**Background**

Clinics, stations and sports halls are disinfected at night by staff who carry foggers from room to room and breathe what they spray. A maker of cleaning machines wants to offer facility firms a self-driving disinfection fogger that does these rounds alone. It is a mid-priced machine: cost matters, but reliability and easy cleaning matter as much. About 500 will be built a year.

**Goals**

- Carry 16 L of disinfectant and run for 4 hours on a charge while fogging.
- Put out at least 2.5 L/h as droplets under 10 µm, released at least 1.1 m above the floor towards all sides without turning.
- Find its way among people and furniture, at up to at least 0.7 m/s between rooms.
- Let staff clean everything that holds liquid without tools.
- Let staff push it aside after any stop.

**Constraints**

- Turn on the spot within a 600 mm circle; stand no taller than 1.4 m.
- Weigh no more than 50 kg empty, so that two people can lift it.
- Climb ramps of 1 in 8 with a full tank, and stay parked there without power.
- Cross door sills 8 mm high.
- Stand full on a 10 degree slope without tipping over.
- Stop before a downward stair from full speed on a level floor, even if the floor is wet (friction 0.3).
- Stop its drives on touching anything; have an emergency stop to ISO 13850.
- Withstand its own mist of hydrogen peroxide or hypochlorous acid. No single fault may let its liquid flood the electrics.
- Use the maker's existing dock. Its three contacts press on the robot's front 108, 132 and 156 mm above the floor. The outer two give 29.4 V at 8 A, and the middle one signals that the robot is docked. The robot's contacts must be dead when it is away from the dock.

**Design reasoning**

**What a full tank does to the numbers**

At 47 kg empty, with 16 kg in the tank and about 2 kg being fogged, the robot weighs 65 kg, or 638 N. A ramp of 1 in 8 is 7.1 degrees; I size for 8. Climbing that while gaining 0.5 m/s² takes 65 × (9.81 × sin 8° + 0.5) = 121 N. The full robot's centre of mass should lie about 0.32 m up, an estimate still to be tested.

**Fog, not spray**

Pressure nozzles make coarser drops, and air nozzles need a compressor. Ultrasonic discs at 1.7 MHz give 0.34 × (8π × 0.072 / (1000 × (1.7 × 10⁶)²))^⅓ m, about 3 µm. A bought head makes 0.75 L/h from 30 W. Three would give 2.25 L/h, so there are four: 3 L/h for 120 W.

A sealed 60 mm fan blows air over the basin, and the fog rises through a PVC pipe of 63 mm bore to four nozzles. I expect 38 m³/h, which is 3.4 m/s in the pipe. The nozzles rise outward at 15 degrees, so condensate runs back.

**Where 16 litres can go**

A tank in the base would keep the weight low. Between the drive brackets there are 244 mm, and 173 mm between bottom plate and deck, so 16 L would be 379 mm long and leave no room for battery and boards. The tank therefore stands above the basin, with the fog pipe through its middle, and feeds by gravity without a pump. The price is a high centre of mass.

A float valve holds about 40 mm of liquid over the discs. Its 4.5 mm seat passes 0.6 × 15.9 mm² × √(2 × 9.81 × 0.3) m/s, about 1.4 L/min, from a full tank. If it sticks, a standpipe that ends 18 mm below the fan's opening leads the liquid outside; I estimate that it takes 2.4 L/min. A normally closed solenoid valve stands before the float valve. The steel plate under the module roofs the base's electronics, with every hole in it closed; the fog board stands above it, beside the basin. A leak from tank or basin would flood it there, so it is cast in with its leads, under 5 mm of resin, in a case of its own.

**Keeping the drive wheels on the floor**

Two drive wheels on the centre line let the round base turn on the spot. With rigid wheels, the foot of an 8 degree ramp would lift them: the nose castor touches 170 mm ahead and the rear ones 197 mm behind, so the gap is 170 × tan 8° × 197/367 = 13 mm. Each wheel therefore slides upright on a ball guide, 15 mm each way. Its 3.5 N/mm spring, pressed from 100 to 62 mm, gives 133 N; with the unit's own weight the tyre bears about 165 N.

Castors only at nose and tail would leave sideways balance to these springs. They resist with 2 × 3.5 N/mm × (190 mm)² = 253 N m/rad, while the weight topples with 638 × 0.32 = 204, so the robot would lean easily until a wheel met its stop. Four more castors near the corners, besides the one at the nose, carry the load instead.

**Motors inside the wheels**

The climb needs 121 × 0.075 / 2 = 4.5 N m a wheel, before rolling resistance. A geared motor with brake and encoder would be about 150 mm long, and wheel and battery are only 84 mm apart. A frameless hub motor gives 5 N m, 12 at peak, and needs no reducer. At 100 rpm the 150 mm wheel runs at 0.785 m/s. Parked on 8 degrees each wheel needs 3.3 N m, and a spring-applied brake in the hub holds 6.

Stator and brake sit on a fixed, hollow C45 axle, with the cable in its bore. With half the weight on one wheel, 319 N act 29 mm outside the axle's clamped flat. That is 9.3 N m on about 200 mm³, or 46 MPa. The wheel runs on two 6002 bearings in aluminium covers.

**Seeing furniture, stairs and feet**

A lidar on top of the mast would look over chairs and beds. It sits in a slot in the base instead, its beam 251 mm up, and three cameras help it. Four slim posts carry the upper part across the slot and shade a little of the view.

On a wet floor only the sprung wheels brake: 330 N × 0.3 / 65 kg = 1.52 m/s². From top speed, with 50 ms of delay, that takes about 240 mm. The front drop sensors look at the floor 308 mm beyond the nose castor's contact. Down a ramp the speed is held to 0.3 m/s.

A 10 mm switching edge on a steel rail opens the stop relay on touch.

**Making 500 a year**

Moulds for the big covers would not pay at this volume, so they are vacuum formed in ABS. That asks for draft, 3 degrees on the body, and splits the grooved base shell into halves that come off the form. Frame plates, posts and brackets are laser-cut steel, most of them bent. The tank is rotationally moulded in HDPE, which allows the passage through its middle. Only the fog hood, collar, the fog board's case and the two halves of the head are injection moulded. Axles, wheel rims and wheel covers are turned. In the fog module, baffle and clamp frame are stainless 316 and the O-rings are FKM.

**Wiring that survives washing**

A 25.9 V, 40 Ah pack lies low in the middle. At 194 W, 30 Ah would last just 4.0 h, with no reserve for ageing or for freeing the brakes. Eight rows of seven 5 Ah cells, 70 mm high and 22.5 mm apart, take 158 × 180 mm and fit the case of 168 × 200 × 92 mm. They weigh 56 × 70 g = 3.9 kg of the pack's 5.5. Bumper, release switch and stop button are in series with the stop relay's coil, which cuts drives and atomizer. The release switch frees the brakes from a fuse of its own and locks out the drives. So that a run-down pack can still do this, the power board switches the robot off while 40 Wh are left. A relay keeps the charging strips dead until the dock feeds its coil through the middle one.

Each hub cable has a loop for the wheel's travel. Two keyed, sealed plugs join base and fog module. The leads of the atomizer heads and the low level switch are spliced to those of the fog board under glue-lined sleeve. The same sleeve covers the lugs of knob and power switch, which a leak could reach. The lift-off cover has no wires.

**Building and cleaning**

Castors, drive units and posts go on the bottom plate, then the shelf with its boards, the deck with the lidar, and the shells. The battery enters from below on its tray. The top plate, fog module, skirt, tank, cover and mast follow from above.

To clean, staff drain tank and basin at a coupling on the back, pull out the mast, undo two thumb screws and lift off the cover, then fog pipe, tank and tank deck. Once the hood's plug is parted, eight more thumb screws free the hood and open the basin.

**Verdicts**

- 16 L: met. 4 hours: to be tested; with 40 Wh kept for the brakes, (1036 − 40) Wh / 194 W = 5.1 h, and (829 − 40) / 194 = 4.1 h once the pack has aged to 80%.
- 2.5 L/h under 10 µm: 3 L/h and 3 µm by calculation; to be tested.
- Release height: met, 1.23 m at the mouths' lower edge, to four sides.
- Finding its way: to be tested. 0.7 m/s: met, 0.785.
- Cleaning without tools: met for basin, hood and fog pipe, which come apart by hand. Tank, hoses and the glued head can only be rinsed; if a test finds residue, they need openings for a brush.
- Pushing aside: missed in part. With a run-down pack it is met by calculation; the 40 Wh kept back free the brakes for 40 / 24 W = 1.7 h. If the release is left on for longer, or the pack fails, the hand charger must feed it. To end that, the brakes need a release by hand.
- Turning circle: met, about 525 mm over the overflow spout; the deeper edges may stand out at most 300 − 247 = 53 mm from their rail. Height: met, 1,260 mm.
- 50 kg: to be tested; 47 kg by estimate, which leaves at most 3 kg for the deeper edges, the floating covers, the stop button's post and the brakes' hand release.
- Ramp: torque met, as a steady climb takes 3.3 of 5 N m before rolling resistance, and speeding up can draw on the peak of 12; brakes met, 3.3 of 6 N m. Grip needs a friction of 89 / 330 = 0.27 when parked, but about 0.4 when speeding up. On a wet ramp, at 0.3, the robot must therefore speed up more gently, which is to be tested.
- 8 mm sills: to be tested; full, they too need good grip: from standing, up to 187 N × √(25² − 17²) / 17 = 202 N at the front castors, a friction of 0.6. A run-up must help, and its speed be worked out.
- 10 degree slope: to be tested. Facing up or down it, 298 N on the castors at 153 mm hold 46 N m against 35. Across it they act only about 110 mm out and hold 33, so the robot leans on its wheels' springs, by about 3 degrees until the upper wheel hangs on its stop. To tip further it must lift that wheel; even with the castors swivelled inward, its whole weight then holds 638 × cos 13° × 0.088 = 55 N m against 638 × sin 13° × 0.32 = 46.
- Stairs: met by calculation, 240 of 308 mm.
- Stop on touch: missed in part. The edge covers only the front half, 33 to 43 mm above the floor, and is too thin to absorb the stopping distance. Elsewhere, and before any touch, lidar and cameras must act. Deeper switching edges must ring the whole base, clear of lidar and dock, and skirt, cover and mast must float on switches; their travel and the speed near people have to be worked out.
- ISO 13850: missed. The button is about 0.39 m up, not 0.6; at 0.6 m or more it would sit on the wireless cover or the mast, which both come off. The button must move to a post on the skirt, behind the cover and 0.6 m up or more, where a touch on the post works the skirt's switches too.
- Mist: to be tested. Zinc plating is the weak spot against it, so the castors are stainless, and the module floor and its stays powder-coated; dowels, axles and their clamps, clinched nuts and standoffs, cap screws, wheel screws and other small parts are still zinc-plated, battery tray and shelf galvanised, slot posts and springs only blackened. Those that the mist reaches must become stainless or be coated. Flooding: missed; the overflow is provided and the fog board cast in, but a leak from tank or basin can bridge the stop button's bare terminals and so keep the stop relay closed. They must be sealed in a housing on the button's new post.
- Dock: met for the strips, at the three heights and dead when away. Whether the middle contact can feed the relay's coil must be asked of the buyer; if not, a transistor must drive it.
- Cost: not costed; the parts must be priced for 500 a year.
- Reliability: not shown; the lives of atomizer heads, fan, valves and brakes must be worked out.

I haven't yet put the deeper edges, the floating covers, the stop button's post and the brakes' hand release into the model below, and won't release it without them.

design.py (build123d, millimetres) builds the pieces and their assembly, and ends with product, the parts list, where each made piece names the folder of its shop programs. Its other words: bodies: what moves as one, the first standing still; joins: how the copies of a body hold; joints: a tree, each at 0 in the pose drawn; after: joints that move first; holds_by: the pair that keeps a setting, or hand, or load; stops: copies that meet at the end of a range; rolls: how it runs on the floor; springs: their two ends; cables: drawn only; order: each copy with the way it comes from, and how far; show: about six seconds of the product at work; comes_out: pulls right out; along: threaded on before the wire is fixed; carries: the load of its use; yearly: how many are made in a year; spec: the ratings, loads, sizes and flows of such a product; drives: what moves each axis; tools: tool points with their payload. Part 1 of 4:

FILE: design.py
"""Self-driving disinfection fogger, 16 L: round base, ultrasonic atomizer, tank, mast and four-way head. The front faces -y."""

import functools
import math

from build123d import *


# Stock and standard holes
HEAVY, PLATE, SHEET, THIN, WALL = 4.76, 3.42, 2.28, 1.52, 3  # steel in four gauges, bent at one thickness; formed plastic
PITCH = {3: 0.5, 4: 0.7, 5: 0.8, 6: 1.0, 8: 1.25}
CLEAR = {3: 3.4, 4: 4.5, 5: 5.5, 6: 6.6, 8: 9.2, 10: 10.5}
STANDOFF_D, STANDOFF_L = {3: 4.2, 4: 7.1, 5: 7.1}, {3: 8, 4: 8, 5: 10}  # self-clinching standoffs
CLINCH_HOLE, CLINCH_BODY, INSERT_D = {4: 5.4, 6: 8.7}, {4: (7.9, 2), 6: (11, 4)}, {3: 4, 4: 5}  # self-clinching nuts; heat-set inserts
BOARD_T, BOARD_HOLE, GROMMET_HOLE, SOCKET_HOLE, FORM_DRAFT = 1.6, 3.2, 20, 16.2, 1.25

# Base shells
BASE_R, SHELL_Z0, SHELL_Z1, SHOULDER_R, SHOULDER_FALL, OPEN_R, SEAM = 250, 40, 229, 12, 6.5, 205, 2  # two halves, which come off the form
SEAM_GASKET_T, SEAM_GASKET_W = 3, 7  # squeezed to the seam's width
LOW_RING_Z, HIGH_RING_Z, RING_H, RING_T, GROOVE_R, GROOVE_FLANK = 80, 318, 10, 5.5, 245.5, 3.5
RING_LEAD_AT, FRONT_LEAD_AT, RING_LEAD_D = 184, 74, 4
RIM_SCREW_Z, RAIL_SCREWS_AT, TABS_AT = 57, (-96, -40, -16, 16, 40, 96), (170, 190)
RIM_SCREWS_AT = RAIL_SCREWS_AT + TABS_AT
POSTS_AT, SHELL_SCREWS_Z = (-56, 56, 124, 236), (118, 203)
CAMERAS_AT, CAMERA_Z, BEZEL_HOLE, BEZEL_L, BEZEL_PROUD, LENS_D = (0, 97, 263), 196, 46, 6, 1, 16
STRIPS_Z, STRIP_H, STRIP_HALF, STRIP_T, STRIP_CORNER = (108, 132, 156), 17, 14.2, 1.21, 1.5
STUD_AT, STRIP_STUD, STUD_HOLE, CARRIER_T, CARRIER_H, CARRIER_HALF, CARRIER_CORNER = 6, 4, 6.5, 2, 68, 9, 4
HATCH_Z, HATCH_H, HATCH_HALF, HATCH_T, HATCH_R, HATCH_HOLE, HATCH_PILOT = 155, 96, 24, 2, 6, 4, 2.8  # service cover
HATCH_OPEN_W, HATCH_OPEN_H, HATCH_OPEN_HALF, HATCH_FRAME_T, HATCH_SCREW_AT, HATCH_SCREW_UP = 168, 68, 20.5, 5, 22.2, 40
HATCH_GASKET_T, HATCH_GAP = 2, 1.4  # free and squeezed
RELEASE_AT, CHARGE_SOCKET_AT, CHARGE_SOCKET_HOLE = 149, 211, 16.5  # brake release and hand charger's socket, beside the service cover
BUMPER_T, BUMPER_Z0, BUMPER_Z1, BUMPER_HALF = 10, 33, 43, 88
RIM_Z0, RIM_EDGE_R, RIM_HOLD_R, BAND_R, BAND_H, BAND_HALF = 270, 18, 216, 246.7, 22, 179.8
WEEPS_AT, WEEP_R, WEEP_D = (48, 132, 228, 312), 228.5, 5  # spills on the top plate leave here for the shells' shoulder, clear of seams, lenses and cover
BAND_Z, LOW_LEAD_Z, HIGH_LEAD_Z = HIGH_RING_Z + RING_H - BAND_H / 2, LOW_RING_Z + RING_H / 2, HIGH_RING_Z + RING_H / 2

# Frame
FLOOR_TOP, FLOOR_R, TAB_R, TAB_W, TAB_TOP = SHELL_Z0 + PLATE, 243.2, 246.7, 22, 68
FLOOR_Z = FLOOR_TOP - HEAVY
EDGE_BREAK = 0.3  # chamfer on the lower edges of bottom plate and bumper rail, where hands lift the robot
RAIL_Z, RAIL_H, RAIL_HALF, RAIL_CORNER = 48, 34, 100, 3  # the steel band behind the bumper
BUMPER_R, BUMPER_LEAD_AT, BUMPER_LEAD_Z, BUMPER_NOTCH = TAB_R + BUMPER_T, 12, (BUMPER_Z0 + BUMPER_Z1) / 2, (28, 10)
FRONT_CASTOR, REAR_CASTOR, NOSE_CASTOR_Y, WELL_D = (120, -150), (100, 175), -192, 92
CASTOR_D, CASTOR_W, CASTOR_H, CASTOR_TRAIL, CASTOR_HEAD_D, CASTOR_STEM = 50, 18, 70, 22, 36, (10, 15)
HAT_SPAN, HAT_L, HAT_W, HAT_SEAT_D, HAT_CORNER, HAT_HOLES, FRONT_HAT_TURN, REAR_HAT_TURN = 86, 134, 40, 64, 6, (116, 20), 60, 30
POST_W, POST_IN_R, POST_SCREW_R, POST_HOLES = 40, 205, 219, 20
POST_WEB_R = BASE_R - WALL - STANDOFF_L[5] - 0.03
DECK_Z, DECK_R, CAMERA_TAB_R, CAMERA_TAB_W, CAMERA_HOLES, CAMERA_DEEP = 216, 236, 222, 40, 24, 14
DECK_TOP = DECK_Z + SHEET
DECK_SEAL_R, DECK_SEAL_W, DECK_SEAL_H = 205.5, 8, 10  # squeezed to 7.5 under the shells' shoulder, it makes the deck a tray
DECK_DRAINS, DRAIN_D, DRAIN_WALL, DRAIN_SPIGOT = [(-50, -148), (113, 80)], 12, 2.5, (10, 8)  # they lead from the tray to the floor
SLOT_POSTS, SLOT_POST_D = [(x, y) for y in (-70, 120) for x in (-140, 140)], 19.05
TOP_Z, TOP_R = RIM_Z0 + WALL, 226
TOP_TOP = TOP_Z + PLATE
LIDAR_Y, LIDAR_W, LIDAR_HOLES = -140, 56, 44
SOCKETS, RISER, RISER_LEADS, RISER_LEAD_R, LIDAR_LEAD = [(-70, 155), (70, 155)], (112, 130), 5, 4.8, (0, -85)
SPEAKER_XY, SPEAKER_HOLES = (0, 180), 58
DROPS_AT, DROP_R, DROP_HOLES, DROP_FLANGE_T, DROP_TILT = (30, -30, -150, 150), 214, 26, 3, 50
DROP_WINDOW_R, DROP_WINDOW_D, DROP_NOTCH = 229, 16, (28, 12)

# Hub motors and suspension
TRACK, WHEEL_D, WHEEL_W = 380, 150, 44
AXLE_Z = WHEEL_D / 2
HUB_OD, HUB_ID, HUB_W, HUB_SCREW_R, HUB_SCREWS = 126, 108, 32, 58.5, 6
HUB_LIP_D, ROTOR_W = 104, 22  # the magnet ring is bonded against this lip of the rim
COVER_D, COVER_PILOT, BOSS_D, SEAL_D, SEAL_W = 130, 2, 42, 26, 5
AXLE_D, BEARING_D, BEARING_W, BOSS_Z = 15, 32, 9, 7  # bearing 6002
COLLAR_D, COLLAR_FLAT, AXLE_END, AXLE_BORE, LEAD_SLOT, LEAD_SLOT_Z, HUB_CABLE_D = 18.95, 8.5, 50, 8.5, (15, 8), 7, 7
AXLE_SEAT_D, AXLE_SEAT_L, AXLE_FLAT = 14, 23, 6.2  # bearing and seal pass over the clamped end with room
BRAKE_D, BRAKE_Z, BRAKE_T, BRAKE_DISC_D, BRAKE_DISC_Z, BRAKE_DISC_T = 84, 15, 17, 66, 26, 4
BRAKE_ROOM, CUP_D, CUP_BORE, CUP_END_T, BOSS_FLATS = 16, 98, 90, 5, 38  # the outer cover is a cup over the brake, and its boss drives the disc
STATOR_D, STATOR_BORE, STACK, END_PLAY, ENCODER_R = 97, 22, 20, 0.2, 26
STATOR_Z, STATOR_HUB_D, STATOR_HUB_L, STATOR_WINDOW = -4, 30, 18.5, 13
STATOR_SEAT_D, AXLE_FLANGE_D, BRAKE_BORE = 21.97, 25, 19  # stator and brake are each bonded against a shoulder of the axle, whose flat takes the torque
# Each wheel slides upright on a ball guide, so neither thrust nor braking changes its load.
SLIDE_X, SLIDE_W, SLIDE_TOP, TRAVEL = 152.5, 19.05, 94, 15  # each way; the foot of an 8 degree ramp takes 13
SLIDE_FACE = AXLE_Z - AXLE_FLAT + 0.3
GUIDE_Y, GUIDE_Z, GUIDE_L, GUIDE_H, GUIDE_PITCH = -38, 104, 100, 16, 40  # miniature profile rail 15 with a long carriage
GUIDE_RAIL, CARRIAGE, CARRIAGE_HOLES = (15, 10), (58.8, 32, 12), (25, 25)
CLAMP_L, CLAMP_W, CLAMP_T, CLAMP_HOLES = 50, 16, 9.53, 34  # 3 N m on its screws gives 5 kN on the axle's flat
STOP_Y, STOP_Z, STOP_D, STOP_BORE, STOP_T, STOP_SHOULDER, STOP_L = 38, 96, 16, 7.6, 10, 8, 20
WEB_X = SLIDE_X - SLIDE_W / 2 - GUIDE_H
FOOT_X, FOOT_HOLE_X, FOOT_HOLES_Y, BRACKET_HALF, BRIDGE_X, BRIDGE_W = 156, 144, (-58, -39, 39, 58), 69, 165, 44
SPRING_OD, SPRING_WIRE, SPRING_COILS, SPRING_L, SPRING_FREE = 25, 2.5, 10, 62, 100  # 3.5 N/mm; with its own weight each wheel bears 165 N, and 113 at full droop
SEAT_D, SEAT_T, SEAT_SPIGOT_D, SEAT_SPIGOT_L, SEAT_PIN_D, SEAT_PIN_L = 24, 4, 18, 10, 8, 5
JACK_L, JACK_BORE = 40, (6.2, 9)  # the spring goes in free with the wheel at full droop; the seat screw then presses it to length
SEAT_Z = SLIDE_TOP + 2 * SEAT_T + SPRING_L
BRIDGE_Z = SEAT_Z - JACK_BORE[1] + JACK_L - HEAVY

# Battery and boards
BATTERY_W, BATTERY_L, BATTERY_H, BATTERY_Y, PAD_SIZE, PAD_T = 168, 200, 92, 0, (120, 150, 8), 4
BAY_W, BAY_L, BAY_NOTCH, TRAY_Z, TRAY_LIP, TRAY_HOLES = 171, 208, (52, 26), FLOOR_Z - THIN, 24, (192, 90)  # the battery comes out downward with its tray, and its lead by the notch
SHELF_Z = FLOOR_Z + BATTERY_H + 0.7 * PAD_T
SHELF_Y0, SHELF_Y1, WING_X, WING_L, WING_HOLES = -135, 195, 104, 176, (192, 150)
BOARD_Z = SHELF_Z + STANDOFF_L[3]
COMPUTER_Y, COMPUTER_HOLES, DRIVER_Y, DRIVER_HOLES = -90, (136, 68), 8, (140, 80)
POWER_XY, POWER_SIZE, MOTION_XY, MOTION_SIZE, FOG_XY, FOG_SIZE, BOARD_EDGE = (-26, 128), (104, 120), (56, 128), (48, 100), (172, 0), (60, 120), 5
POWER_PORTS = {"battery": (-34, 51), "charge": (-4, 51), "drives": (-40, -42), "fog": (-40, -26), "computer": (-8, -53), "signal": (30.5, 53), "motion": (46, 8), "enable": (44, -30),
               "charger": (10, 39), "release": (46, 34), "bumper": (38.5, 34), "bumper signal": (46, -10), "brakes": (43.5, -45)}
MOTION_PORTS = {"power": (-18, 8), "computer": (-7, -44), "can": (7, -44), "front drops": (19, -32), "rear drops": (19, -20), "bumper": (19, -9), "low ring": (6, 44), "high ring": (-6, 44)}
FOG_PORTS = {"power": (-12, 52), "signal": (24, 40), "knob": (-11, -53), "low float": (2, -53), "high float": (13, -53), "fan": (-24, -41),
             "head 1": (-24, -27), "head 2": (-24, -12), "valve": (-24, 0), "head 3": (-24, 12), "head 4": (-24, 27)}

# Atomizer module
DOWELS_AT, DOWEL_R = (0, 60, 120, 170, 240, 300), 190  # the fourth is the key
DOWEL_D, DOWEL_FLATS, DOWEL_FLAT_L, DOWEL_THREAD, DOWEL_PIN_D, DOWEL_PIN_L = 15, 13, 8, (6, 11), 8, 13  # nuts on their M8 pins hold the module down
MODULE_Z, MODULE_R, PLUG_ROOM = 296, 238, 72  # finger and thumb pass beside each plug
MODULE_TOP = MODULE_Z + SHEET
FOG_CASE_T, FOG_CASE_H, FOG_CASE_HOLES = 2, 12, (50, 138)
FOG_Z = MODULE_Z + STANDOFF_L[3] + FOG_CASE_T + 2  # the fog board's underside, on the pads in its case
BASIN_Z0, BASIN_Z1, BASIN_W, BASIN_L, BASIN_R, BASIN_LIP_R, BASIN_DRAFT = 345, 435, 184, 244, 24, 4, 4
FLANGE_W, FLANGE_L, FLANGE_R, FLANGE_T, FLANGE_HOLE, GASKET_T, GASKET_SQUEEZED = 228, 288, 16, 3.2, 8.5, 4, 2.7
GASKET_OPENING = (BASIN_W + 6, BASIN_L + 6, BASIN_R + 3)
BASIN_POSTS, BASIN_POST_D, SPIGOT_D = [*[(x, y) for y in (-110, 0, 110) for x in (-105, 105)], (0, -135), (0, 135)], 12.7, 8
HOOD_Z, CLAMP_FRAME_T = BASIN_Z1 + GASKET_SQUEEZED, 3.04
HOOD_TOP = HOOD_Z + WALL
CONE_D, NECK_Z, NECK_TOP, NECK_SEAL, NECK_GROOVE_D = 106, 484, 506, (66, 1.5), 66.1  # the fog pipe stands inside the neck, 16 past its O-ring
ATOMIZERS, ATOMIZER_D = [(36, -32), (-36, -32), (-36, 32), (36, 32)], 36
VALVE_Y, VALVE_D, VALVE_END, VALVE_TOP, VALVE_BORE, VALVE_SEAT_D = -88, 24, HOOD_Z + 19, 494, 16, 4.5  # the seat passes 1.4 L/min
FLOAT_D, FLOAT_H, FLOAT_Z, FLOAT_TRAVEL = 44, 24, 375, 10  # keeps 40 mm of liquid over the discs
DRAIN_AT, DRAIN_R, OVERFLOW_AT, OVERFLOW_XY, OVERFLOW_Z = 188, 92, 250, (-60, 70), 420  # the overflow takes 2.4 L/min, 18 below the fan's opening
FITTING_D, FITTING_HOLE, ELBOW_DROP, SPOUT_Z = 16, 16.5, 19, 296
HOSE_D, HOSE_BORE, HOSE_BEND, HOSE_KNEE_R, HOSE_NOTCH, BARB_L, BARB_BORE = 14, 10, 35, 168, (108, 30), 18, 7.5
LOW_FLOAT, HIGH_FLOAT = (-52, -88), (52, -88)
ATOMIZER_HOLE, VALVE_HOLE, FLOAT_HOLE, FAN_SCREW_HOLE = ATOMIZER_D + 0.5, VALVE_D + 0.5, 10.3, 6
FAN_Y, FAN_W, FAN_H, FAN_BORE, FAN_HOLES, BAFFLE_T, BAFFLE_H = 88, 60, 25, 57, 50, 0.91, 32
FILTER_W, FILTER_H, FILTER_BASE, STRAINER_H = 64, 10, 2, 4
TANK_POSTS, TANK_POST_D, TANK_DECK_HALF, TANK_LIP_W, TANK_LIP_H = [(x, y) for y in (-100, 100) for x in (-132, 132)], 15.875, 160, 120, 14
TANK_PIN_D, TANK_PIN_L, TANK_PIN_HOLE = 10, 5.5, 10.6  # the tank deck lies on the posts over these pins, under the tank's weight, and lifts off
LEAD_SOCKET_OFF, LEAD_SOCKET_Z, LEAD_SOCKET_L = 24, 440, 26  # the sockets for hood and skirt are clipped to the right-hand tank posts
TANK_Z0, TANK_Z1, TANK_HALF, TANK_CORNER, TANK_EDGE, TANK_WALL, PASSAGE_D = 510, 712, 158, 40, 10, 4, 78  # 16 L, and 16.8 to the brim
FILL_Y, FILL_D, FILL_HOLE, FILL_TOP, OUTLET_HOLE = 98, 90, 46, 725, 22
FILL_OPENING, FILL_GASKET_D, FILL_GASKET_T = 60, 76, 12  # squeezed to 8 between tank and cover, so that spills run into the tank

# Skirt and body
SKIRT_Z0, CREASE_Z, BODY_Z0, BODY_Z1 = 329, 402, 428, 740
SPLIT_Z, SPLIT_GAP = 551, 0.25  # the tank's cover, which has no wires, lifts off the skirt at this seam
BODY_HALF, BODY_CORNER, BODY_EDGE, SKIRT_SCREWS_AT, SKIRT_SCREW_Z = 180, 43, 18, (53, 127, 233, 307), 380
BODY_DRAFT = 3  # skirt and cover come off raised tools
SPIGOT_H, SPIGOT_PLAY, SPIGOT_LEAD = 18, 0.15, 3  # the band behind the seam: its lap each way, glue line and degrees of lead-in
STAY_W, STAY_FOOT, STAY_HOLES = 28, 26, 14
COVER_SCREWS_X, PANE_NOTCH_D = (-100, 100), 32  # two thumb screws at the back; the notch for the window's pane keys the cover
PAD_Z, PAD_L, PAD_W, STOP_BUTTON_X, POWER_BUTTON_X, BUTTON_HOLE = 369, 104, 50, -24, 28, 22.5
RECESS_HALF, RECESS_R, TOP_T, TOP_REAR = 141, 20, 4, 155  # the dark cover runs out to the rear edge, between two white rims
WINDOW_Z, WINDOW_H, WINDOW_W, PANE_LAP, PANE_T = 620, 120, 16, 7, 2
PANEL_Z, PANEL_W, PANEL_H, PANEL_T, KNOB_D, KNOB_H = 474, 127, 85, 2, 39, 20
POT_ROOM, KNOB_BORE, KNOB_RECESS, KNOB_SCREW_Z = 44, (6.1, 17.5), (14, 5), 12
INLETS, INLET_D, GRILLE_W, GRILLE_H, GRILLE_R, GRILLE_T, GRILLE_HOLES = (-42, 0, 42), 36, 136, 68, 6, 2, (124, 54)
GRILLE_SLOT, GRILLE_SLOTS = (34, 3), [(x, 6 * j) for x in INLETS for j in range(-3, 4)]
LID_W, LID_L, LID_GAP, HINGE_UP, HINGE_HOLES = 120, 72, 0.5, 2.5, (19, 26)
DISH_X, DISH_D, DISH_DEEP, DISH_SLOPE, DISH_RIM = -70, 44, 10, 35, 8  # a fingertip gets under the lid's edge here
HINGE_X = LID_W / 2 + LID_GAP / 2

# Mast and head
MAST_D, MAST_WALL, MAST_Z0, MAST_Z1 = 68, 2.5, 722, 1187
FOOT_D, FOOT_LIP, FOOT_TOP_D, FOOT_Z1 = 112, 4, 80, 762
MOULD_WALL, SOCKET_D, SOCKET_Z0, STOP_RING_T, FOOT_SCREW_R, PIPE_PLAY = 2.5, 68.4, 700, 2.5, 45, 2.5
PIPE_SEAL, PIPE_GROOVE_D, PIPE_GROOVE_W, MAST_GROOVES, PIPE_LEAD = (65.5, 1.5), 65.75, 2, (6, 24), 0.8  # O-rings, greased and squeezed 12%
HEAD_TURN, NOZZLE_L, NOZZLE_ROOT_W, NOZZLE_TIP_W, NOZZLE_RISE, NOZZLE_BLEND = 34, 168, 44, 41, 15, 15
HEAD_Z0, HEAD_Z1, HEAD_HUB_D, HEAD_SOCKET = 1180, 1216, 76, 12  # underside and top at the axis; moulded as floor and cap
HEAD_CROWN = 5  # the flat between the nozzles' roofs lies this far above their meeting
MOUTH_FOOT, MOUTH_LEAN = NOZZLE_L - 1, 3.5  # the nozzles' mouths lean back, as the cap's cavity shuts on its core there
HEAD_SPIGOT_L = 30

ON = (Align.CENTER, Align.CENTER, Align.MIN)
UNDER = (Align.CENTER, Align.CENTER, Align.MAX)
UP, DOWN = (0, 0, 1), (0, 0, -1)


def sind(a):
    return math.sin(math.radians(a))


def cosd(a):
    return math.cos(math.radians(a))


def tand(a):
    return math.tan(math.radians(a))


def polar(a, r):
    """x and y at a degrees from the front, toward +x."""
    return r * sind(a), -r * cosd(a)


def radial(a, r, z):
    """An upright plane that faces outward."""
    return Plane((*polar(a, r), z), (cosd(a), sind(a), 0), (sind(a), -cosd(a), 0))


def level(a, r, z):
    """A level place, turned with its x along the circle."""
    return Location((*polar(a, r), z), (0, 0, a))


def grid(size, centre=(0, 0)):
    return [(centre[0] + i * size[0] / 2, centre[1] + j * size[1] / 2) for j in (-1, 1) for i in (-1, 1)]


def board_holes(size, centre=(0, 0)):
    return grid((size[0] - 2 * BOARD_EDGE, size[1] - 2 * BOARD_EDGE), centre)


def body_half(z):
    return BODY_HALF - (z - BODY_Z0) * tand(BODY_DRAFT)


def body_face(a, z):
    """The body's leaning front (0) or back (180) at height z."""
    return Plane(radial(a, body_half(z), z).location * Rot(-BODY_DRAFT, 0, 0))


def rounded(corners):
    """A sketch through corners (x, y) or (x, y, radius)."""
    with BuildSketch() as outline:
        area = sum(p[0] * q[1] - p[1] * q[0] for p, q in zip(corners, [*corners[1:], corners[0]]))
        Polygon(*[c[:2] for c in (corners if area > 0 else corners[::-1])], align=None)
        for x, y, r in (c for c in corners if len(c) > 2 and c[2] > 0):
            fillet(outline.vertices().sort_by_distance((x, y, 0))[0], r)
    return outline.sketch


def bent(path, t):
    """The section of a bent sheet that lies to the left of path."""
    points = [Vector(p) for p in path]
    lefts = [Vector(0, 0, 1).cross(b - a).normalized() for a, b in zip(points, points[1:])]
    near, far = [], []
    for p, a, b in zip(points, [lefts[0], *lefts], [*lefts, lefts[-1]]):
        q, turn = p + (a + b) * (t / (1 + a.dot(b))), a.cross(b).Z
        radii = (0, 0) if abs(turn) < 1e-6 else (2 * t, t) if turn > 0 else (t, 2 * t)
        near.append((p.X, p.Y, radii[0]))
        far.append((q.X, q.Y, radii[1]))
    return rounded(near + far[::-1])


def turned(profile):
    """A solid of revolution about z through corners (radius, z) or (radius, z, fillet)."""
    with BuildPart() as solid:
        with BuildSketch(Plane.XZ):
            add(rounded(profile))
        revolve(axis=Axis.Z)
    return solid.part


def curved(r, t, half, z, h, corner=0):
    """A sheet bent to the base's round, half degrees to each side of the front."""
    with BuildPart() as sheet:
        with BuildSketch(Plane.XZ.rotated((0, 0, -90 - half))):
            with Locations((r + t / 2, z)):
                Rectangle(t, h)
        revolve(axis=Axis.Z, revolution_arc=2 * half)
        if corner:
            fillet(sheet.edges().filter_by(GeomType.LINE).filter_by(lambda e: abs(e.length - t) < 1e-4), corner)
    return sheet.part


def drilled(d, depth):
    """What a twist drill takes, down from z = 0."""
    return turned([(0, 0), (d / 2, 0), (d / 2, -depth), (0, -depth - 0.3 * d)])


def tapped(d, depth):
    """A blind thread with its core hole three pitches deeper."""
    core, deep = round(d - PITCH[d], 1) / 2, depth + 3 * PITCH[d]
    return turned([(0, 0), (d / 2, 0), (d / 2, -depth), (core, -depth), (core, -deep), (0, -deep - 0.6 * core)])


def through(d, places, long=40):
    """Holes of diameter d through the piece being built."""
    with Locations(*places):
        Cylinder(d / 2, long, mode=Mode.SUBTRACT)


def bends(corners, r):
    """Point and direction at both ends of each straight of a run that is bent to radius r at its corners."""
    points = [Vector(c) for c in corners]
    ways = [(b - a).normalized() for a, b in zip(points, points[1:])]
    stops = [(points[0], ways[0])]
    for corner, a, b in zip(points[1:], ways, ways[1:]):
        reach = r * tand(a.get_angle(b) / 2)
        stops += [(corner - a * reach, a), (corner + b * reach, b)]
    return stops + [(points[-1], ways[-1])]


def behind(place, x, y, z):
    return tuple((place * Pos(x, y, z)).position)


def at_height(points, z):
    return [(x, y, z) for x, y in points]


# Places that several pieces share
CASTOR_XY = [*[(s * x, y) for x, y in (FRONT_CASTOR, REAR_CASTOR) for s in (-1, 1)], (0, NOSE_CASTOR_Y)]
HATS = [Location((x, y, 0), (0, 0, math.copysign(REAR_HAT_TURN if y > 0 else FRONT_HAT_TURN, -x * y) if x else 0)) for x, y in CASTOR_XY]
HAT_SCREWS = [behind(hat, x, y, 0)[:2] for hat in HATS for x, y in grid(HAT_HOLES)]
GUIDE_HOLES = [k * GUIDE_PITCH for k in (-1, 0, 1)]
CARRIAGE_SCREWS = grid(CARRIAGE_HOLES, (GUIDE_Y, GUIDE_Z))
POST_SCREWS = [tuple((level(a, POST_SCREW_R, 0) * Pos(s * POST_HOLES / 2, 0)).position)[:2] for a in POSTS_AT for s in (-1, 1)]
FOOT_SCREWS = [(s * FOOT_HOLE_X, y) for s in (-1, 1) for y in FOOT_HOLES_Y]
WING_SCREWS, TRAY_SCREWS = grid(WING_HOLES, (0, BATTERY_Y)), grid(TRAY_HOLES, (0, BATTERY_Y))
DROP_PLACES = [level(a, DROP_R, TOP_TOP) for a in DROPS_AT]
DROP_SCREWS = [behind(place, s * DROP_HOLES / 2, 0, 0)[:2] for place in DROP_PLACES for s in (-1, 1)]
SPEAKER_SCREWS = [(SPEAKER_XY[0] + s * SPEAKER_HOLES / 2, SPEAKER_XY[1]) for s in (-1, 1)]
UNIT_SCREWS = grid(COMPUTER_HOLES, (0, COMPUTER_Y)) + grid(DRIVER_HOLES, (0, DRIVER_Y))
BOARD_SCREWS = board_holes(POWER_SIZE, POWER_XY) + board_holes(MOTION_SIZE, MOTION_XY)
FOG_SCREWS = grid(FOG_CASE_HOLES, FOG_XY)
LIDAR_SCREWS = grid((LIDAR_HOLES, LIDAR_HOLES), (0, LIDAR_Y))
FAN_SCREWS = grid((FAN_HOLES, FAN_HOLES), (0, FAN_Y))
RIM_HOLDS = [polar(a, RIM_HOLD_R) for a in range(0, 360, 60)]
DOWELS = [polar(a, DOWEL_R) for a in DOWELS_AT]
FOOT_BOSSES = [polar(a, FOOT_SCREW_R) for a in range(0, 360, 60)]
HINGE_SCREWS = grid(HINGE_HOLES, (HINGE_X, FILL_Y))
STUDS = [(s * STUD_AT, z) for z in STRIPS_Z for s in (-1, 1)]
BASIN_OUTLETS = [polar(DRAIN_AT, DRAIN_R), OVERFLOW_XY]
SPOUTS = [radial(a, BASE_R + (SPOUT_Z - HIGH_RING_Z) * tand(FORM_DRAFT), SPOUT_Z).location * Rot(FORM_DRAFT, 0, 0) for a in (DRAIN_AT, OVERFLOW_AT)]
HATCH_SCREWS = grid((2 * HATCH_SCREW_AT, 2 * HATCH_SCREW_UP), (0, HATCH_Z))


# Base shells


@functools.cache
def shell_body(inset, z0):
    """The base's outside with its light groove."""
    r, groove, top = BASE_R - inset, GROOVE_R - inset, SHELL_Z1 + 0.5 - inset  # the rim is trimmed flat
    low, high, lip, root = LOW_RING_Z - 0.5 - inset / 2, LOW_RING_Z + RING_H + 0.5 + inset / 2, 2 * WALL - inset, 1 + inset
    return turned([(0, z0 - 60), (r, z0), (r, low - GROOVE_FLANK, lip), (groove, low, root), (groove, high, root), (r, high + GROOVE_FLANK, lip),
                   (r, top - SHOULDER_FALL * (r - OPEN_R) / (BASE_R - OPEN_R), SHOULDER_R - inset), (OPEN_R, top), (OPEN_R, top + 8), (0, top + 60)])


def half_shell(side, z0):
    with BuildPart() as shell:
        add(shell_body(0, SHELL_Z0 - 5))
        add(shell_body(WALL, SHELL_Z0 - 8), mode=Mode.SUBTRACT)
        with Locations((0, side * (BASE_R + SEAM / 2), z0)):
            Box(3 * BASE_R, 2 * BASE_R, SHELL_Z1 - z0, align=ON, mode=Mode.INTERSECT)
        mine = lambda angles: [a for a in angles if cosd(a) * side < 0]
        through(BEZEL_HOLE, [radial(a, BASE_R, CAMERA_Z) for a in mine(CAMERAS_AT)], 30)
        through(CLEAR[5], [radial(a, BASE_R, z) for a in mine(POSTS_AT) for z in SHELL_SCREWS_Z], 12)
        through(CLEAR[4], [radial(a, BASE_R, RIM_SCREW_Z) for a in mine(RIM_SCREWS_AT)], 12)
    return shell.part


def make_front_shell():
    with BuildPart() as shell:
        add(half_shell(-1, BUMPER_Z1 + 0.5))
        through(STUD_HOLE, [radial(a, BASE_R, z) for a, z in STUDS], 12)
        through(RING_LEAD_D, [radial(FRONT_LEAD_AT, GROOVE_R, LOW_LEAD_Z)], 12)
    return shell.part


def make_rear_shell():
    with BuildPart() as shell:
        add(half_shell(1, SHELL_Z0))
        with BuildSketch(radial(180, BASE_R, HATCH_Z)):  # service opening
            RectangleRounded(HATCH_OPEN_W, HATCH_OPEN_H, HATCH_R)
        extrude(amount=-30, mode=Mode.SUBTRACT)
        through(HATCH_PILOT, [radial(180 + a, BASE_R, z) for a, z in HATCH_SCREWS], 12)
        through(RING_LEAD_D, [radial(RING_LEAD_AT, GROOVE_R, LOW_LEAD_Z)], 12)
        through(BUTTON_HOLE, [radial(RELEASE_AT, BASE_R, HATCH_Z)], 12)  # 22 mm panel switch
        through(CHARGE_SOCKET_HOLE, [radial(CHARGE_SOCKET_AT, BASE_R, HATCH_Z)], 12)  # M16 panel socket
    return shell.part


def seam_corners():
    """The shells' edge as (radius, z), from the bumper rail up to the deck's seal, widened inward."""
    r, groove, end, w = BASE_R - 0.2, GROOVE_R - 0.2, DECK_SEAL_R + DECK_SEAL_W, SEAM_GASKET_W
    low, high = LOW_RING_Z - 0.5, LOW_RING_Z + RING_H + 0.5
    wall = [(r, RAIL_Z + RAIL_H / 2, 0.5), (r, low - GROOVE_FLANK, 3), (groove, low, 1), (groove, high, 1), (r, high + GROOVE_FLANK, 3)]
    shoulder = [(r, SHELL_Z1 - SHOULDER_FALL, SHOULDER_R), (end, SHELL_Z1 - 1, 0.5), (end, DECK_TOP + 0.2, 0.5), (r - w, DECK_TOP + 0.2, 7)]
    return wall + shoulder + [(x - w, z, corner) for x, z, corner in wall[::-1]]


SEAM_MIDDLE = ((BASE_R + DECK_SEAL_R + DECK_SEAL_W) / 2, (RAIL_Z + RAIL_H / 2 + SHELL_Z1) / 2)
SEAM_OUTLINE = [(r - SEAM_MIDDLE[0], z - SEAM_MIDDLE[1], corner) for r, z, corner in seam_corners()]


def make_seam_gasket():
    with BuildPart() as gasket:
        extrude(rounded(SEAM_OUTLINE), SEAM_GASKET_T)
    return gasket.part


HATCH_GASKET_R = BASE_R + HATCH_GAP - HATCH_GASKET_T


def make_service_gasket():
    with BuildPart() as gasket:
        add(curved(HATCH_GASKET_R, HATCH_GASKET_T, HATCH_HALF, HATCH_Z, HATCH_H, HATCH_R))
        add(curved(HATCH_GASKET_R - 1, HATCH_GASKET_T + 2, HATCH_OPEN_HALF, HATCH_Z, HATCH_OPEN_H, HATCH_R), mode=Mode.SUBTRACT)
        through(HATCH_HOLE, [radial(a, BASE_R, z) for a, z in HATCH_SCREWS], 12)
    return gasket.part


def make_service_cover():
    with BuildPart() as cover:
        add(curved(BASE_R + HATCH_GAP, HATCH_T, HATCH_HALF, HATCH_Z, HATCH_H, HATCH_R))
        through(HATCH_HOLE, [radial(a, BASE_R, z) for a, z in HATCH_SCREWS], 12)
    return cover.part


def make_service_frame():
    r = BASE_R - WALL - HATCH_FRAME_T
    with BuildPart() as frame:
        add(curved(r, HATCH_FRAME_T, HATCH_HALF, HATCH_Z, HATCH_H, HATCH_R))
        add(curved(r - 1, HATCH_FRAME_T + 2, HATCH_OPEN_HALF, HATCH_Z, HATCH_OPEN_H, HATCH_R), mode=Mode.SUBTRACT)
        through(HATCH_PILOT, [radial(a, r, z) for a, z in HATCH_SCREWS], 16)
    return frame.part


def make_charging_strip():
    with BuildPart() as strip:
        add(curved(BASE_R, STRIP_T, STRIP_HALF, 0, STRIP_H, STRIP_CORNER))
        through(STRIP_STUD, [radial(s * STUD_AT, BASE_R, 0) for s in (-1, 1)], 8)  # flush clinch studs
    return strip.part


def make_strip_carrier():
    with BuildPart() as carrier:
        add(curved(BASE_R - WALL - CARRIER_T, CARRIER_T, CARRIER_HALF, STRIPS_Z[1], CARRIER_H, CARRIER_CORNER))
        through(STUD_HOLE, [radial(a, BASE_R, z) for a, z in STUDS], 16)
    return carrier.part


BEZEL_D, BEZEL_BORE = BEZEL_HOLE - 0.15, LENS_D + 4  # cemented in the shell, clear of the lens
BEZEL_OUTSIDE = [(BEZEL_D / 2 - 0.5, 0), (BEZEL_D / 2, 0.5), (BEZEL_D / 2, BEZEL_L - 0.5), (BEZEL_D / 2 - 0.5, BEZEL_L)]
BEZEL_INSIDE = [(BEZEL_BORE / 2 + 4, BEZEL_L), (BEZEL_BORE / 2, BEZEL_L - 4), (BEZEL_BORE / 2, 0)]


def make_camera_bezel():
    return turned(BEZEL_OUTSIDE + BEZEL_INSIDE)


@functools.cache
def rim_body(inset, top):
    z0 = RIM_Z0 + inset
    wall = lambda z: BASE_R - inset + (z - HIGH_RING_Z) * tand(FORM_DRAFT)
    return turned([(0, z0), (wall(z0), z0, RIM_EDGE_R - inset), (wall(top), top), (0, top)])


def make_upper_rim():
    with BuildPart() as rim:
        add(rim_body(0, HIGH_RING_Z))
        add(rim_body(WALL, HIGH_RING_Z + 1), mode=Mode.SUBTRACT)
        through(2 * OPEN_R, [(0, 0, RIM_Z0)], 12)
        through(CLEAR[3], at_height(RIM_HOLDS, RIM_Z0), 12)
        through(DROP_WINDOW_D, [level(a, DROP_WINDOW_R, RIM_Z0) for a in DROPS_AT], 12)
        through(WEEP_D, [level(a, WEEP_R, RIM_Z0) for a in WEEPS_AT], 12)
        through(FITTING_HOLE, SPOUTS, 12)  # drain and overflow
    return rim.part


def make_light_band():
    """Backs the upper light ring; its ends meet at the rear."""
    with BuildPart() as band:
        add(curved(BAND_R - WALL, WALL, BAND_HALF, BAND_Z, BAND_H))
        through(RING_LEAD_D, [radial(RING_LEAD_AT, BAND_R, HIGH_LEAD_Z)], 12)
    return band.part


# Frame


def add_tabs(angles, r, width, z, tip, t):
    """Tabs bent from the edge of a round plate, each between two reliefs, with their outer face at r."""
    root = r - 3 * t
    path = [(root - 1, z), (r, z), (r, tip)] if tip > z else [(r, tip), (r, z + t), (root - 1, z + t)]
    for a in angles:
        with Locations(level(a, root + 20, z)):
            Box(width + 2 * t + 1, 40, 3 * t, mode=Mode.SUBTRACT)
        add(extrude(Plane.XZ.rotated((0, 0, a - 90)) * bent(path, t), width / 2, both=True, mode=Mode.PRIVATE))


def make_bottom_plate():
    with BuildPart() as plate:
        with BuildSketch(Plane.XY.offset(FLOOR_Z)):
            Circle(FLOOR_R)
            with GridLocations(TRACK, 1, 2, 1):
                RectangleRounded(WHEEL_W + 8, WHEEL_D + 4, 5, mode=Mode.SUBTRACT)
            with GridLocations(2 * (SLIDE_X + 5), 1, 2, 1):  # wheel, axle and clamp come out downward
                RectangleRounded(40, CLAMP_L + 6, 5, mode=Mode.SUBTRACT)
            with GridLocations(TRACK + WHEEL_W, 1, 2, 1):  # for the brake's cup
                RectangleRounded(2 * (BRAKE_ROOM + 3), CUP_D + 4, 8, mode=Mode.SUBTRACT)
            with Locations((0, BATTERY_Y)):
                RectangleRounded(BAY_W, BAY_L, 4, mode=Mode.SUBTRACT)
            with Locations((0, BATTERY_Y + BAY_L / 2)):
                SlotOverall(*BAY_NOTCH, rotation=90, mode=Mode.SUBTRACT)
            with Locations(*CASTOR_XY):
                Circle(WELL_D / 2, mode=Mode.SUBTRACT)
            with Locations(*HATS[2:4]):  # the rear wells are open to the edge
                Rectangle(WELL_D, WELL_D, align=(Align.CENTER, Align.MIN), mode=Mode.SUBTRACT)
            with Locations(SPEAKER_XY):
                with GridLocations(11, 11, 3, 3):
                    Circle(3.5, mode=Mode.SUBTRACT)
            with Locations(*DECK_DRAINS):
                Circle(DRAIN_SPIGOT[0] / 2 + 0.3, mode=Mode.SUBTRACT)
            with Locations(level(BUMPER_LEAD_AT, FLOOR_R, 0)):
                SlotOverall(*BUMPER_NOTCH, rotation=90, mode=Mode.SUBTRACT)
        extrude(amount=HEAVY)
        add_tabs(TABS_AT, TAB_R, TAB_W, FLOOR_Z, TAB_TOP, HEAVY)
        through(4, [radial(a, TAB_R, RIM_SCREW_Z) for a in TABS_AT], 12)
        through(3, at_height(SPEAKER_SCREWS, FLOOR_Z), 12)
        through(4, at_height(HAT_SCREWS + WING_SCREWS + TRAY_SCREWS, FLOOR_Z), 12)
        through(CLEAR[6], at_height(POST_SCREWS + FOOT_SCREWS, FLOOR_Z), 12)
    return plate.part


def make_bumper_rail():
    """Welded round the bottom plate's edge: it backs the whole bumper, and takes the shells' rim screws."""
    with BuildPart() as rail:
        add(curved(TAB_R - PLATE, PLATE, RAIL_HALF, RAIL_Z, RAIL_H, RAIL_CORNER))
        through(4, [radial(a, TAB_R, RIM_SCREW_Z) for a in RAIL_SCREWS_AT], 12)
        through(CLEAR[4], [radial(BUMPER_LEAD_AT, TAB_R, BUMPER_LEAD_Z)], 12)
    return rail.part


def make_castor_bracket():
    a, b = HAT_SPAN / 2, HAT_L / 2
    with BuildPart() as bracket:
        with BuildSketch(Plane.XZ):
            add(bent([(-b, FLOOR_TOP), (-a, FLOOR_TOP), (-a, CASTOR_H), (a, CASTOR_H), (a, FLOOR_TOP), (b, FLOOR_TOP)], PLATE))
        extrude(amount=HAT_W / 2, both=True)
        chamfer(bracket.edges().filter_by(Axis.Z).filter_by(lambda e: abs(e.center().X) > b - 1), HAT_CORNER)
        through(CLEAR[4], at_height(grid(HAT_HOLES), FLOOR_TOP), 10)
        with Locations((0, 0, CASTOR_H)):
            Cylinder(HAT_SEAT_D / 2, PLATE, align=ON)
        through(CLEAR[10], [(0, 0, CASTOR_H)], 10)
    return bracket.part


def make_frame_post():
    web = POST_WEB_R + PLATE
    with BuildPart() as post:
        with BuildSketch(Plane.XZ.rotated((0, 0, -90))):
            add(bent([(POST_IN_R, FLOOR_TOP), (web, FLOOR_TOP), (web, DECK_Z), (POST_IN_R, DECK_Z)], PLATE))
        extrude(amount=POST_W / 2, both=True)
        fillet(post.edges().filter_by(Axis.Z).group_by(Axis.Y)[-1], 4)
        through(CLINCH_HOLE[6], [(s * POST_HOLES / 2, -POST_SCREW_R, z) for s in (-1, 1) for z in (FLOOR_TOP, DECK_Z)], 10)
        through(STANDOFF_D[5], [radial(0, web, z) for z in SHELL_SCREWS_Z], 10)
    return post.part


def make_battery_tray():
    half = BATTERY_L / 2 + 0.5 + THIN
    with BuildPart() as tray:
        with BuildSketch(Plane.YZ):
            add(bent([(BATTERY_Y - half, TRAY_Z + TRAY_LIP), (BATTERY_Y - half, TRAY_Z), (BATTERY_Y + half, TRAY_Z), (BATTERY_Y + half, TRAY_Z + TRAY_LIP)], THIN))
        extrude(amount=BATTERY_W / 2 - 4, both=True)
        with BuildSketch(Plane.XY.offset(TRAY_Z)):
            with Locations((0, BATTERY_Y)):
                RectangleRounded(2 * WING_X, WING_L, 4)
        extrude(amount=THIN)
        through(CLEAR[4], at_height(TRAY_SCREWS, TRAY_Z), 10)
    return tray.part


def make_shelf():
    """Straps the battery down and carries the boards."""
    a, y0, y1 = BATTERY_W / 2 + 1, BATTERY_Y - WING_L / 2, BATTERY_Y + WING_L / 2
    with BuildPart() as shelf:
        with BuildSketch(Plane.XZ):
            add(bent([(-WING_X, FLOOR_TOP), (-a, FLOOR_TOP), (-a, SHELF_Z), (a, SHELF_Z), (a, FLOOR_TOP), (WING_X, FLOOR_TOP)], THIN))
        extrude(amount=SHELF_Y1, both=True)
        with BuildSketch(Plane.YZ):
            add(rounded([(y0, 0), (y1, 0), (y1, SHELF_Z - 16, 10), (SHELF_Y1, SHELF_Z - 16, 4), (SHELF_Y1, DECK_Z), (SHELF_Y0, DECK_Z), (SHELF_Y0, SHELF_Z - 16, 4), (y0, SHELF_Z - 16, 10)]))
        extrude(amount=WING_X, both=True, mode=Mode.INTERSECT)
        through(CLEAR[4], at_height(WING_SCREWS, FLOOR_TOP), 10)
        through(STANDOFF_D[3], at_height(UNIT_SCREWS + BOARD_SCREWS, SHELF_Z), 10)
    return shelf.part


def make_battery_pad():
    with BuildPart() as pad:
        with BuildSketch():
            RectangleRounded(*PAD_SIZE)
        extrude(amount=PAD_T)
    return pad.part


def make_deck():
    """Roofs the boards: its cables pass sealing grommets, and the screws of lidar and slot posts are bedded in sealant."""
    with BuildPart() as deck:
        with BuildSketch(Plane.XY.offset(DECK_Z)):
            Circle(DECK_R)
            with Locations(*SOCKETS, RISER, LIDAR_LEAD):
                Circle(GROMMET_HOLE / 2, mode=Mode.SUBTRACT)
            with Locations(*DECK_DRAINS):
                Circle(DRAIN_D / 2 + 0.15, mode=Mode.SUBTRACT)
        extrude(amount=SHEET)
        add_tabs(CAMERAS_AT, CAMERA_TAB_R, CAMERA_TAB_W, DECK_Z, CAMERA_Z - 18, SHEET)
        through(10, [radial(a, CAMERA_TAB_R, CAMERA_Z) for a in CAMERAS_AT], 8)
        through(CLEAR[3], [radial(a, CAMERA_TAB_R, CAMERA_Z).location * Pos(s * CAMERA_HOLES / 2, 0) for a in CAMERAS_AT for s in (-1, 1)], 8)
        through(CLEAR[3], at_height(LIDAR_SCREWS, DECK_Z), 10)
        through(CLEAR[6], at_height(POST_SCREWS + SLOT_POSTS, DECK_Z), 10)
    return deck.part


DRAIN_L = DECK_TOP - FLOOR_TOP + DRAIN_SPIGOT[1]
DRAIN_FOOT = [(DRAIN_SPIGOT[0] / 2 - 0.5, 0), (DRAIN_SPIGOT[0] / 2, 0.5), (DRAIN_SPIGOT[0] / 2, DRAIN_SPIGOT[1]), (DRAIN_D / 2, DRAIN_SPIGOT[1])]


def make_deck_drain():
    """Stands on the bottom plate; its mouth is bonded flush in the deck with sealant."""
    bore = DRAIN_D / 2 - DRAIN_WALL
    return turned([(bore, 0), *DRAIN_FOOT, (DRAIN_D / 2, DRAIN_L), (bore, DRAIN_L)])


def make_top_plate():
    """Roofs the base: every hole in it is closed by a screw, a sealed socket or the sealing grommet."""
    with BuildPart() as plate:
        with BuildSketch(Plane.XY.offset(TOP_Z)):
            Circle(TOP_R)
            with Locations(*[level(a, TOP_R, 0) for a in DROPS_AT]):
                SlotOverall(*DROP_NOTCH, rotation=90, mode=Mode.SUBTRACT)
        extrude(amount=PLATE)
        through(CLEAR[6], at_height(DOWELS + SLOT_POSTS, TOP_Z))
        through(3, at_height(RIM_HOLDS + DROP_SCREWS, TOP_Z))
        through(SOCKET_HOLE, at_height(SOCKETS, TOP_Z))  # M16 panel sockets
        through(GROMMET_HOLE, at_height([RISER], TOP_Z))
    return plate.part


def pillar(d, length, thread, depth):
    """A round post, tapped at both ends."""
    with BuildPart() as post:
        Cylinder(d / 2, length, align=ON)
        chamfer(post.edges().filter_by(GeomType.CIRCLE), 0.5)
        with Locations(Pos(0, 0, length), Rot(180, 0, 0)):
            add(tapped(thread, depth), mode=Mode.SUBTRACT)
    return post.part


SLOT_POST = (SLOT_POST_D, TOP_Z - DECK_TOP, 6, 12)


def make_slot_post():
    return pillar(*SLOT_POST)


def circuit_board(size):
    with BuildPart() as board:
        with BuildSketch():
            Rectangle(*size)
            with Locations(*board_holes(size)):
                Circle(BOARD_HOLE / 2, mode=Mode.SUBTRACT)
        extrude(amount=BOARD_T)
    return board.part


def make_power_board():
    return circuit_board(POWER_SIZE)


def make_motion_board():
    return circuit_board(MOTION_SIZE)


def make_fog_board():
    return circuit_board(FOG_SIZE)


def make_fog_case():
    """The fog board stands on its pads and is cast in with its leads; the resin is left out."""
    w, l = FOG_SIZE[0] + 2, FOG_SIZE[1] + 2
    with BuildPart() as case:
        with BuildSketch():
            RectangleRounded(w + 4, l + 4, 4)
        extrude(amount=FOG_CASE_H, taper=1)
        with BuildSketch(Plane.XY.offset(FOG_CASE_H)):
            RectangleRounded(w, l, 2)
        extrude(amount=FOG_CASE_H - FOG_CASE_T, dir=DOWN, taper=1, mode=Mode.SUBTRACT)
        with BuildSketch():
            RectangleRounded(w + 6, FOG_CASE_HOLES[1] + 10, 4)
        extrude(amount=FOG_CASE_T)
        with Locations(*at_height(board_holes(FOG_SIZE), FOG_CASE_T)):  # pads, with pins for the board's holes
            add(turned([(0, -1), (3, -1), (3, 2), (1.5, 2), (1.4, 3.4), (0, 3.4)]))
        through(CLEAR[3], grid(FOG_CASE_HOLES))
    return case.part


# Hub motors and suspension. A wheel's z points outboard and its x to the floor.


def make_tyre():
    r, w, bore, seat, lip = WHEEL_D / 2, WHEEL_W / 2, HUB_OD / 2, HUB_W / 2, COVER_D / 2 + 0.2
    return turned([(bore, -seat), (lip, -seat), (lip, -w), (r, -w, 6), (r, w, 6), (lip, w), (lip, seat), (bore, seat)])


def hub_holes(side):
    return [(HUB_SCREW_R * cosd(a), HUB_SCREW_R * sind(a)) for a in (360 / HUB_SCREWS * (k + (side < 0) / 2) for k in range(HUB_SCREWS))]


RIM_OUTSIDE = [(HUB_OD / 2 - 0.5, -HUB_W / 2), (HUB_OD / 2, 0.5 - HUB_W / 2), (HUB_OD / 2, HUB_W / 2 - 0.5), (HUB_OD / 2 - 0.5, HUB_W / 2)]

RIM_INSIDE = [(HUB_ID / 2 + 0.5, HUB_W / 2), (HUB_ID / 2, HUB_W / 2 - 0.5), (HUB_ID / 2, -ROTOR_W / 2), (HUB_LIP_D / 2, -ROTOR_W / 2), (HUB_LIP_D / 2, 0.5 - HUB_W / 2), (HUB_LIP_D / 2 + 0.5, -HUB_W / 2)]


def make_wheel_rim():
    with BuildPart() as rim:
        add(turned(RIM_OUTSIDE + RIM_INSIDE))
        with Locations(*[Location((x, y, s * HUB_W / 2), (90 - 90 * s, 0, 0)) for s in (-1, 1) for x, y in hub_holes(s)]):
            add(tapped(4, 10), mode=Mode.SUBTRACT)
    return rim.part


PILOT_Z = HUB_W / 2 - COVER_PILOT


def cover_flange(bore):
    """A cover's pilot for that bore of the rim, and its flange."""
    r = bore / 2 - 0.02
    return [(r - 0.5, PILOT_Z), (r, PILOT_Z + 0.5), (r, HUB_W / 2), (COVER_D / 2, HUB_W / 2), (COVER_D / 2, WHEEL_W / 2 - 0.5), (COVER_D / 2 - 0.5, WHEEL_W / 2)]


WHEEL_COVER_OUTSIDE = [(BOSS_D / 2 - 0.5, BOSS_Z), (BOSS_D / 2, BOSS_Z + 0.5), (BOSS_D / 2, PILOT_Z), *cover_flange(HUB_LIP_D)]
HOUSING_R, JOURNAL_R = BEARING_D / 2 - 0.01, AXLE_D / 2 - 0.005  # N7 and g6 for bearings 6002: the turning ring is tight, the standing one slides
WHEEL_COVER_INSIDE = [(SEAL_D / 2 + 0.5, WHEEL_W / 2), (SEAL_D / 2, WHEEL_W / 2 - 0.5), (SEAL_D / 2, BOSS_Z + BEARING_W), (HOUSING_R, BOSS_Z + BEARING_W),
                      (HOUSING_R, BOSS_Z + 0.5), (HOUSING_R + 0.5, BOSS_Z)]


def make_wheel_cover():
    with BuildPart() as cover:
        add(turned(WHEEL_COVER_OUTSIDE + WHEEL_COVER_INSIDE))
        with Locations(*at_height(hub_holes(1), WHEEL_W / 2)):
            CounterSinkHole(CLEAR[4] / 2, 4.55, WHEEL_W / 2 - HUB_W / 2 + 0.1, 90)
    return cover.part


CUP_Z, CUP_END = BOSS_Z + BRAKE_ROOM, WHEEL_W / 2 + BRAKE_ROOM
BRAKE_COVER_OUTSIDE = [*cover_flange(HUB_ID), (CUP_D / 2, WHEEL_W / 2), (CUP_D / 2, CUP_END - 1), (CUP_D / 2 - 1, CUP_END)]
BRAKE_COVER_INSIDE = [*[(r, z + BRAKE_ROOM) for r, z in WHEEL_COVER_INSIDE], (CUP_BORE / 2, CUP_Z), (CUP_BORE / 2, PILOT_Z + 0.5), (CUP_BORE / 2 + 0.5, PILOT_Z)]


def boss_outline(play=0):
    with BuildSketch() as outline:
        Circle(BOSS_D / 2 + play)
        Rectangle(BOSS_FLATS + 2 * play, 2 * BOSS_D, mode=Mode.INTERSECT)
    return outline.sketch


def make_brake_cover():
    with BuildPart() as cover:
        add(turned(BRAKE_COVER_OUTSIDE + BRAKE_COVER_INSIDE))
        with BuildSketch(Plane.XY.offset(CUP_Z)):
            Circle(CUP_BORE / 2)
            add(boss_outline(), mode=Mode.SUBTRACT)
        extrude(amount=CUP_END - CUP_END_T - CUP_Z, mode=Mode.SUBTRACT)
        with Locations(*at_height(hub_holes(1), WHEEL_W / 2)):
            CounterSinkHole(CLEAR[4] / 2, 4.55, WHEEL_W / 2 - HUB_W / 2 + 0.1, 90)
    return cover.part


AXLE_TIP, AXLE_DEEP, COLLAR_END = CUP_Z + BEARING_W, AXLE_END + 12, CUP_Z - END_PLAY
AXLE_LONG_END = [(AXLE_SEAT_D / 2 - 0.5, -AXLE_END), (AXLE_SEAT_D / 2 - 0.01, 1.5 - AXLE_END), (AXLE_SEAT_D / 2 - 0.01, AXLE_SEAT_L - AXLE_END), (JOURNAL_R, AXLE_SEAT_L + 2 - AXLE_END),
                 (JOURNAL_R, -BOSS_Z), (COLLAR_D / 2, -BOSS_Z), (COLLAR_D / 2 + 0.5, 0.5 - BOSS_Z), (AXLE_FLANGE_D / 2, 0.5 - BOSS_Z)]
AXLE_SHOULDERS = [(AXLE_FLANGE_D / 2, STATOR_Z), (STATOR_SEAT_D / 2, STATOR_Z), (STATOR_SEAT_D / 2, BRAKE_Z - 0.3), (STATOR_SEAT_D / 2 - 0.3, BRAKE_Z), (COLLAR_D / 2, BRAKE_Z)]
AXLE_SHORT_END = [(COLLAR_D / 2, COLLAR_END - 0.5), (COLLAR_D / 2 - 0.5, COLLAR_END), (JOURNAL_R, COLLAR_END), (JOURNAL_R, AXLE_TIP - 0.5), (JOURNAL_R - 0.5, AXLE_TIP)]
CLAMP_AT = SLIDE_X - TRACK / 2


def lead_slot():
    """The motor cable's way in, under the stator's hub."""
    with BuildSketch(Plane.YZ) as slot:
        with Locations((0, LEAD_SLOT_Z)):
            SlotOverall(*LEAD_SLOT, rotation=90)
    return slot.sketch


def make_axle():
    with BuildPart() as axle:
        add(turned([(0, -AXLE_END), *AXLE_LONG_END, *AXLE_SHOULDERS, *AXLE_SHORT_END, (0, AXLE_TIP)]))
        with Locations(Location((0, 0, -AXLE_END), (180, 0, 0))):
            add(drilled(AXLE_BORE, AXLE_DEEP), mode=Mode.SUBTRACT)
        with Locations((COLLAR_FLAT + 5, 0, 0)):  # keys stator and brake
            Box(10, 20, 2 * AXLE_TIP, mode=Mode.SUBTRACT)
        with Locations((AXLE_FLAT + 5, 0, CLAMP_AT)):  # the clamp lies in this flat
            Box(10, 20, CLAMP_W + 0.3, mode=Mode.SUBTRACT)
        extrude(lead_slot(), COLLAR_D, mode=Mode.SUBTRACT)
    return axle.part


def carrier_outline():
    half = CARRIAGE_HOLES[0] / 2 + 6.5  # the pad that lies on the carriage
    with BuildSketch() as outline:
        add(rounded([(GUIDE_Y - half, GUIDE_Z - half, 4), (-CLAMP_L / 2 - 5, SLIDE_FACE, 4), (STOP_Y - 10, SLIDE_FACE, 4), (STOP_Y + 10, STOP_Z - 8, 10), (STOP_Y + 10, STOP_Z + 10, 9),
                     (STOP_Y - 11, STOP_Z + 10, 9), (STOP_Y - 19, SLIDE_TOP, 10), (GUIDE_Y + half, SLIDE_TOP, 6.8), (GUIDE_Y + half, GUIDE_Z + half, 4), (GUIDE_Y - half, GUIDE_Z + half, 4)]))
        with Locations((0, AXLE_Z - 10)):  # seat of the axle
            SlotCenterToCenter(20, AXLE_SEAT_D, rotation=90, mode=Mode.SUBTRACT)
    return outline.sketch


def make_wheel_carrier():
    with BuildPart() as carrier:
        extrude(Plane.YZ * carrier_outline(), SLIDE_W / 2, both=True)
        through(CLEAR[3], [Plane.YZ.location * Pos(p) for p in CARRIAGE_SCREWS])
        through(6, [Plane.YZ.location * Pos(STOP_Y, STOP_Z)])
        with Locations(*[Location((0, s * CLAMP_HOLES / 2, SLIDE_FACE), (180, 0, 0)) for s in (-1, 1)]):
            add(tapped(6, 12), mode=Mode.SUBTRACT)
        with Locations((0, 0, SLIDE_TOP)):
            add(drilled(SEAT_PIN_D, SEAT_PIN_L + 1), mode=Mode.SUBTRACT)
    return carrier.part


def make_axle_clamp():
    with BuildPart() as clamp:
        with BuildSketch():
            RectangleRounded(CLAMP_W, CLAMP_L, 3)
            with GridLocations(1, CLAMP_HOLES, 1, 2):
                Circle(CLEAR[6] / 2, mode=Mode.SUBTRACT)
        extrude(amount=CLAMP_T)
    return clamp.part


SEAT_OUTSIDE = [(SEAT_D / 2, 0), (SEAT_D / 2, SEAT_T), (SEAT_SPIGOT_D / 2, SEAT_T), (SEAT_SPIGOT_D / 2, SEAT_T + SEAT_SPIGOT_L - 3), (SEAT_SPIGOT_D / 2 - 1.5, SEAT_T + SEAT_SPIGOT_L)]
SEAT_PIN = [(SEAT_PIN_D / 2 - 0.6, -SEAT_PIN_L), (SEAT_PIN_D / 2 - 0.1, 0.5 - SEAT_PIN_L), (SEAT_PIN_D / 2 - 0.1, 0)]  # the spring keeps it in the carrier


def make_lower_seat():
    return turned([(0, -SEAT_PIN_L), *SEAT_PIN, *SEAT_OUTSIDE, (0, SEAT_T + SEAT_SPIGOT_L)])


def make_upper_seat():
    r, deep = JACK_BORE[0] / 2, JACK_BORE[1]
    return turned([(0, deep), (r, deep), (r, 1), (r + 1, 0), *SEAT_OUTSIDE, (0, SEAT_T + SEAT_SPIGOT_L)])


def make_spring():
    return turned([(SPRING_OD / 2 - SPRING_WIRE, 0), (SPRING_OD / 2, 0), (SPRING_OD / 2, SPRING_L), (SPRING_OD / 2 - SPRING_WIRE, SPRING_L)])


def make_stop_ring():
    with BuildPart() as ring:
        Cylinder(STOP_D / 2, STOP_T, align=ON)
        Cylinder(STOP_BORE / 2, STOP_T, align=ON, mode=Mode.SUBTRACT)
    return ring.part
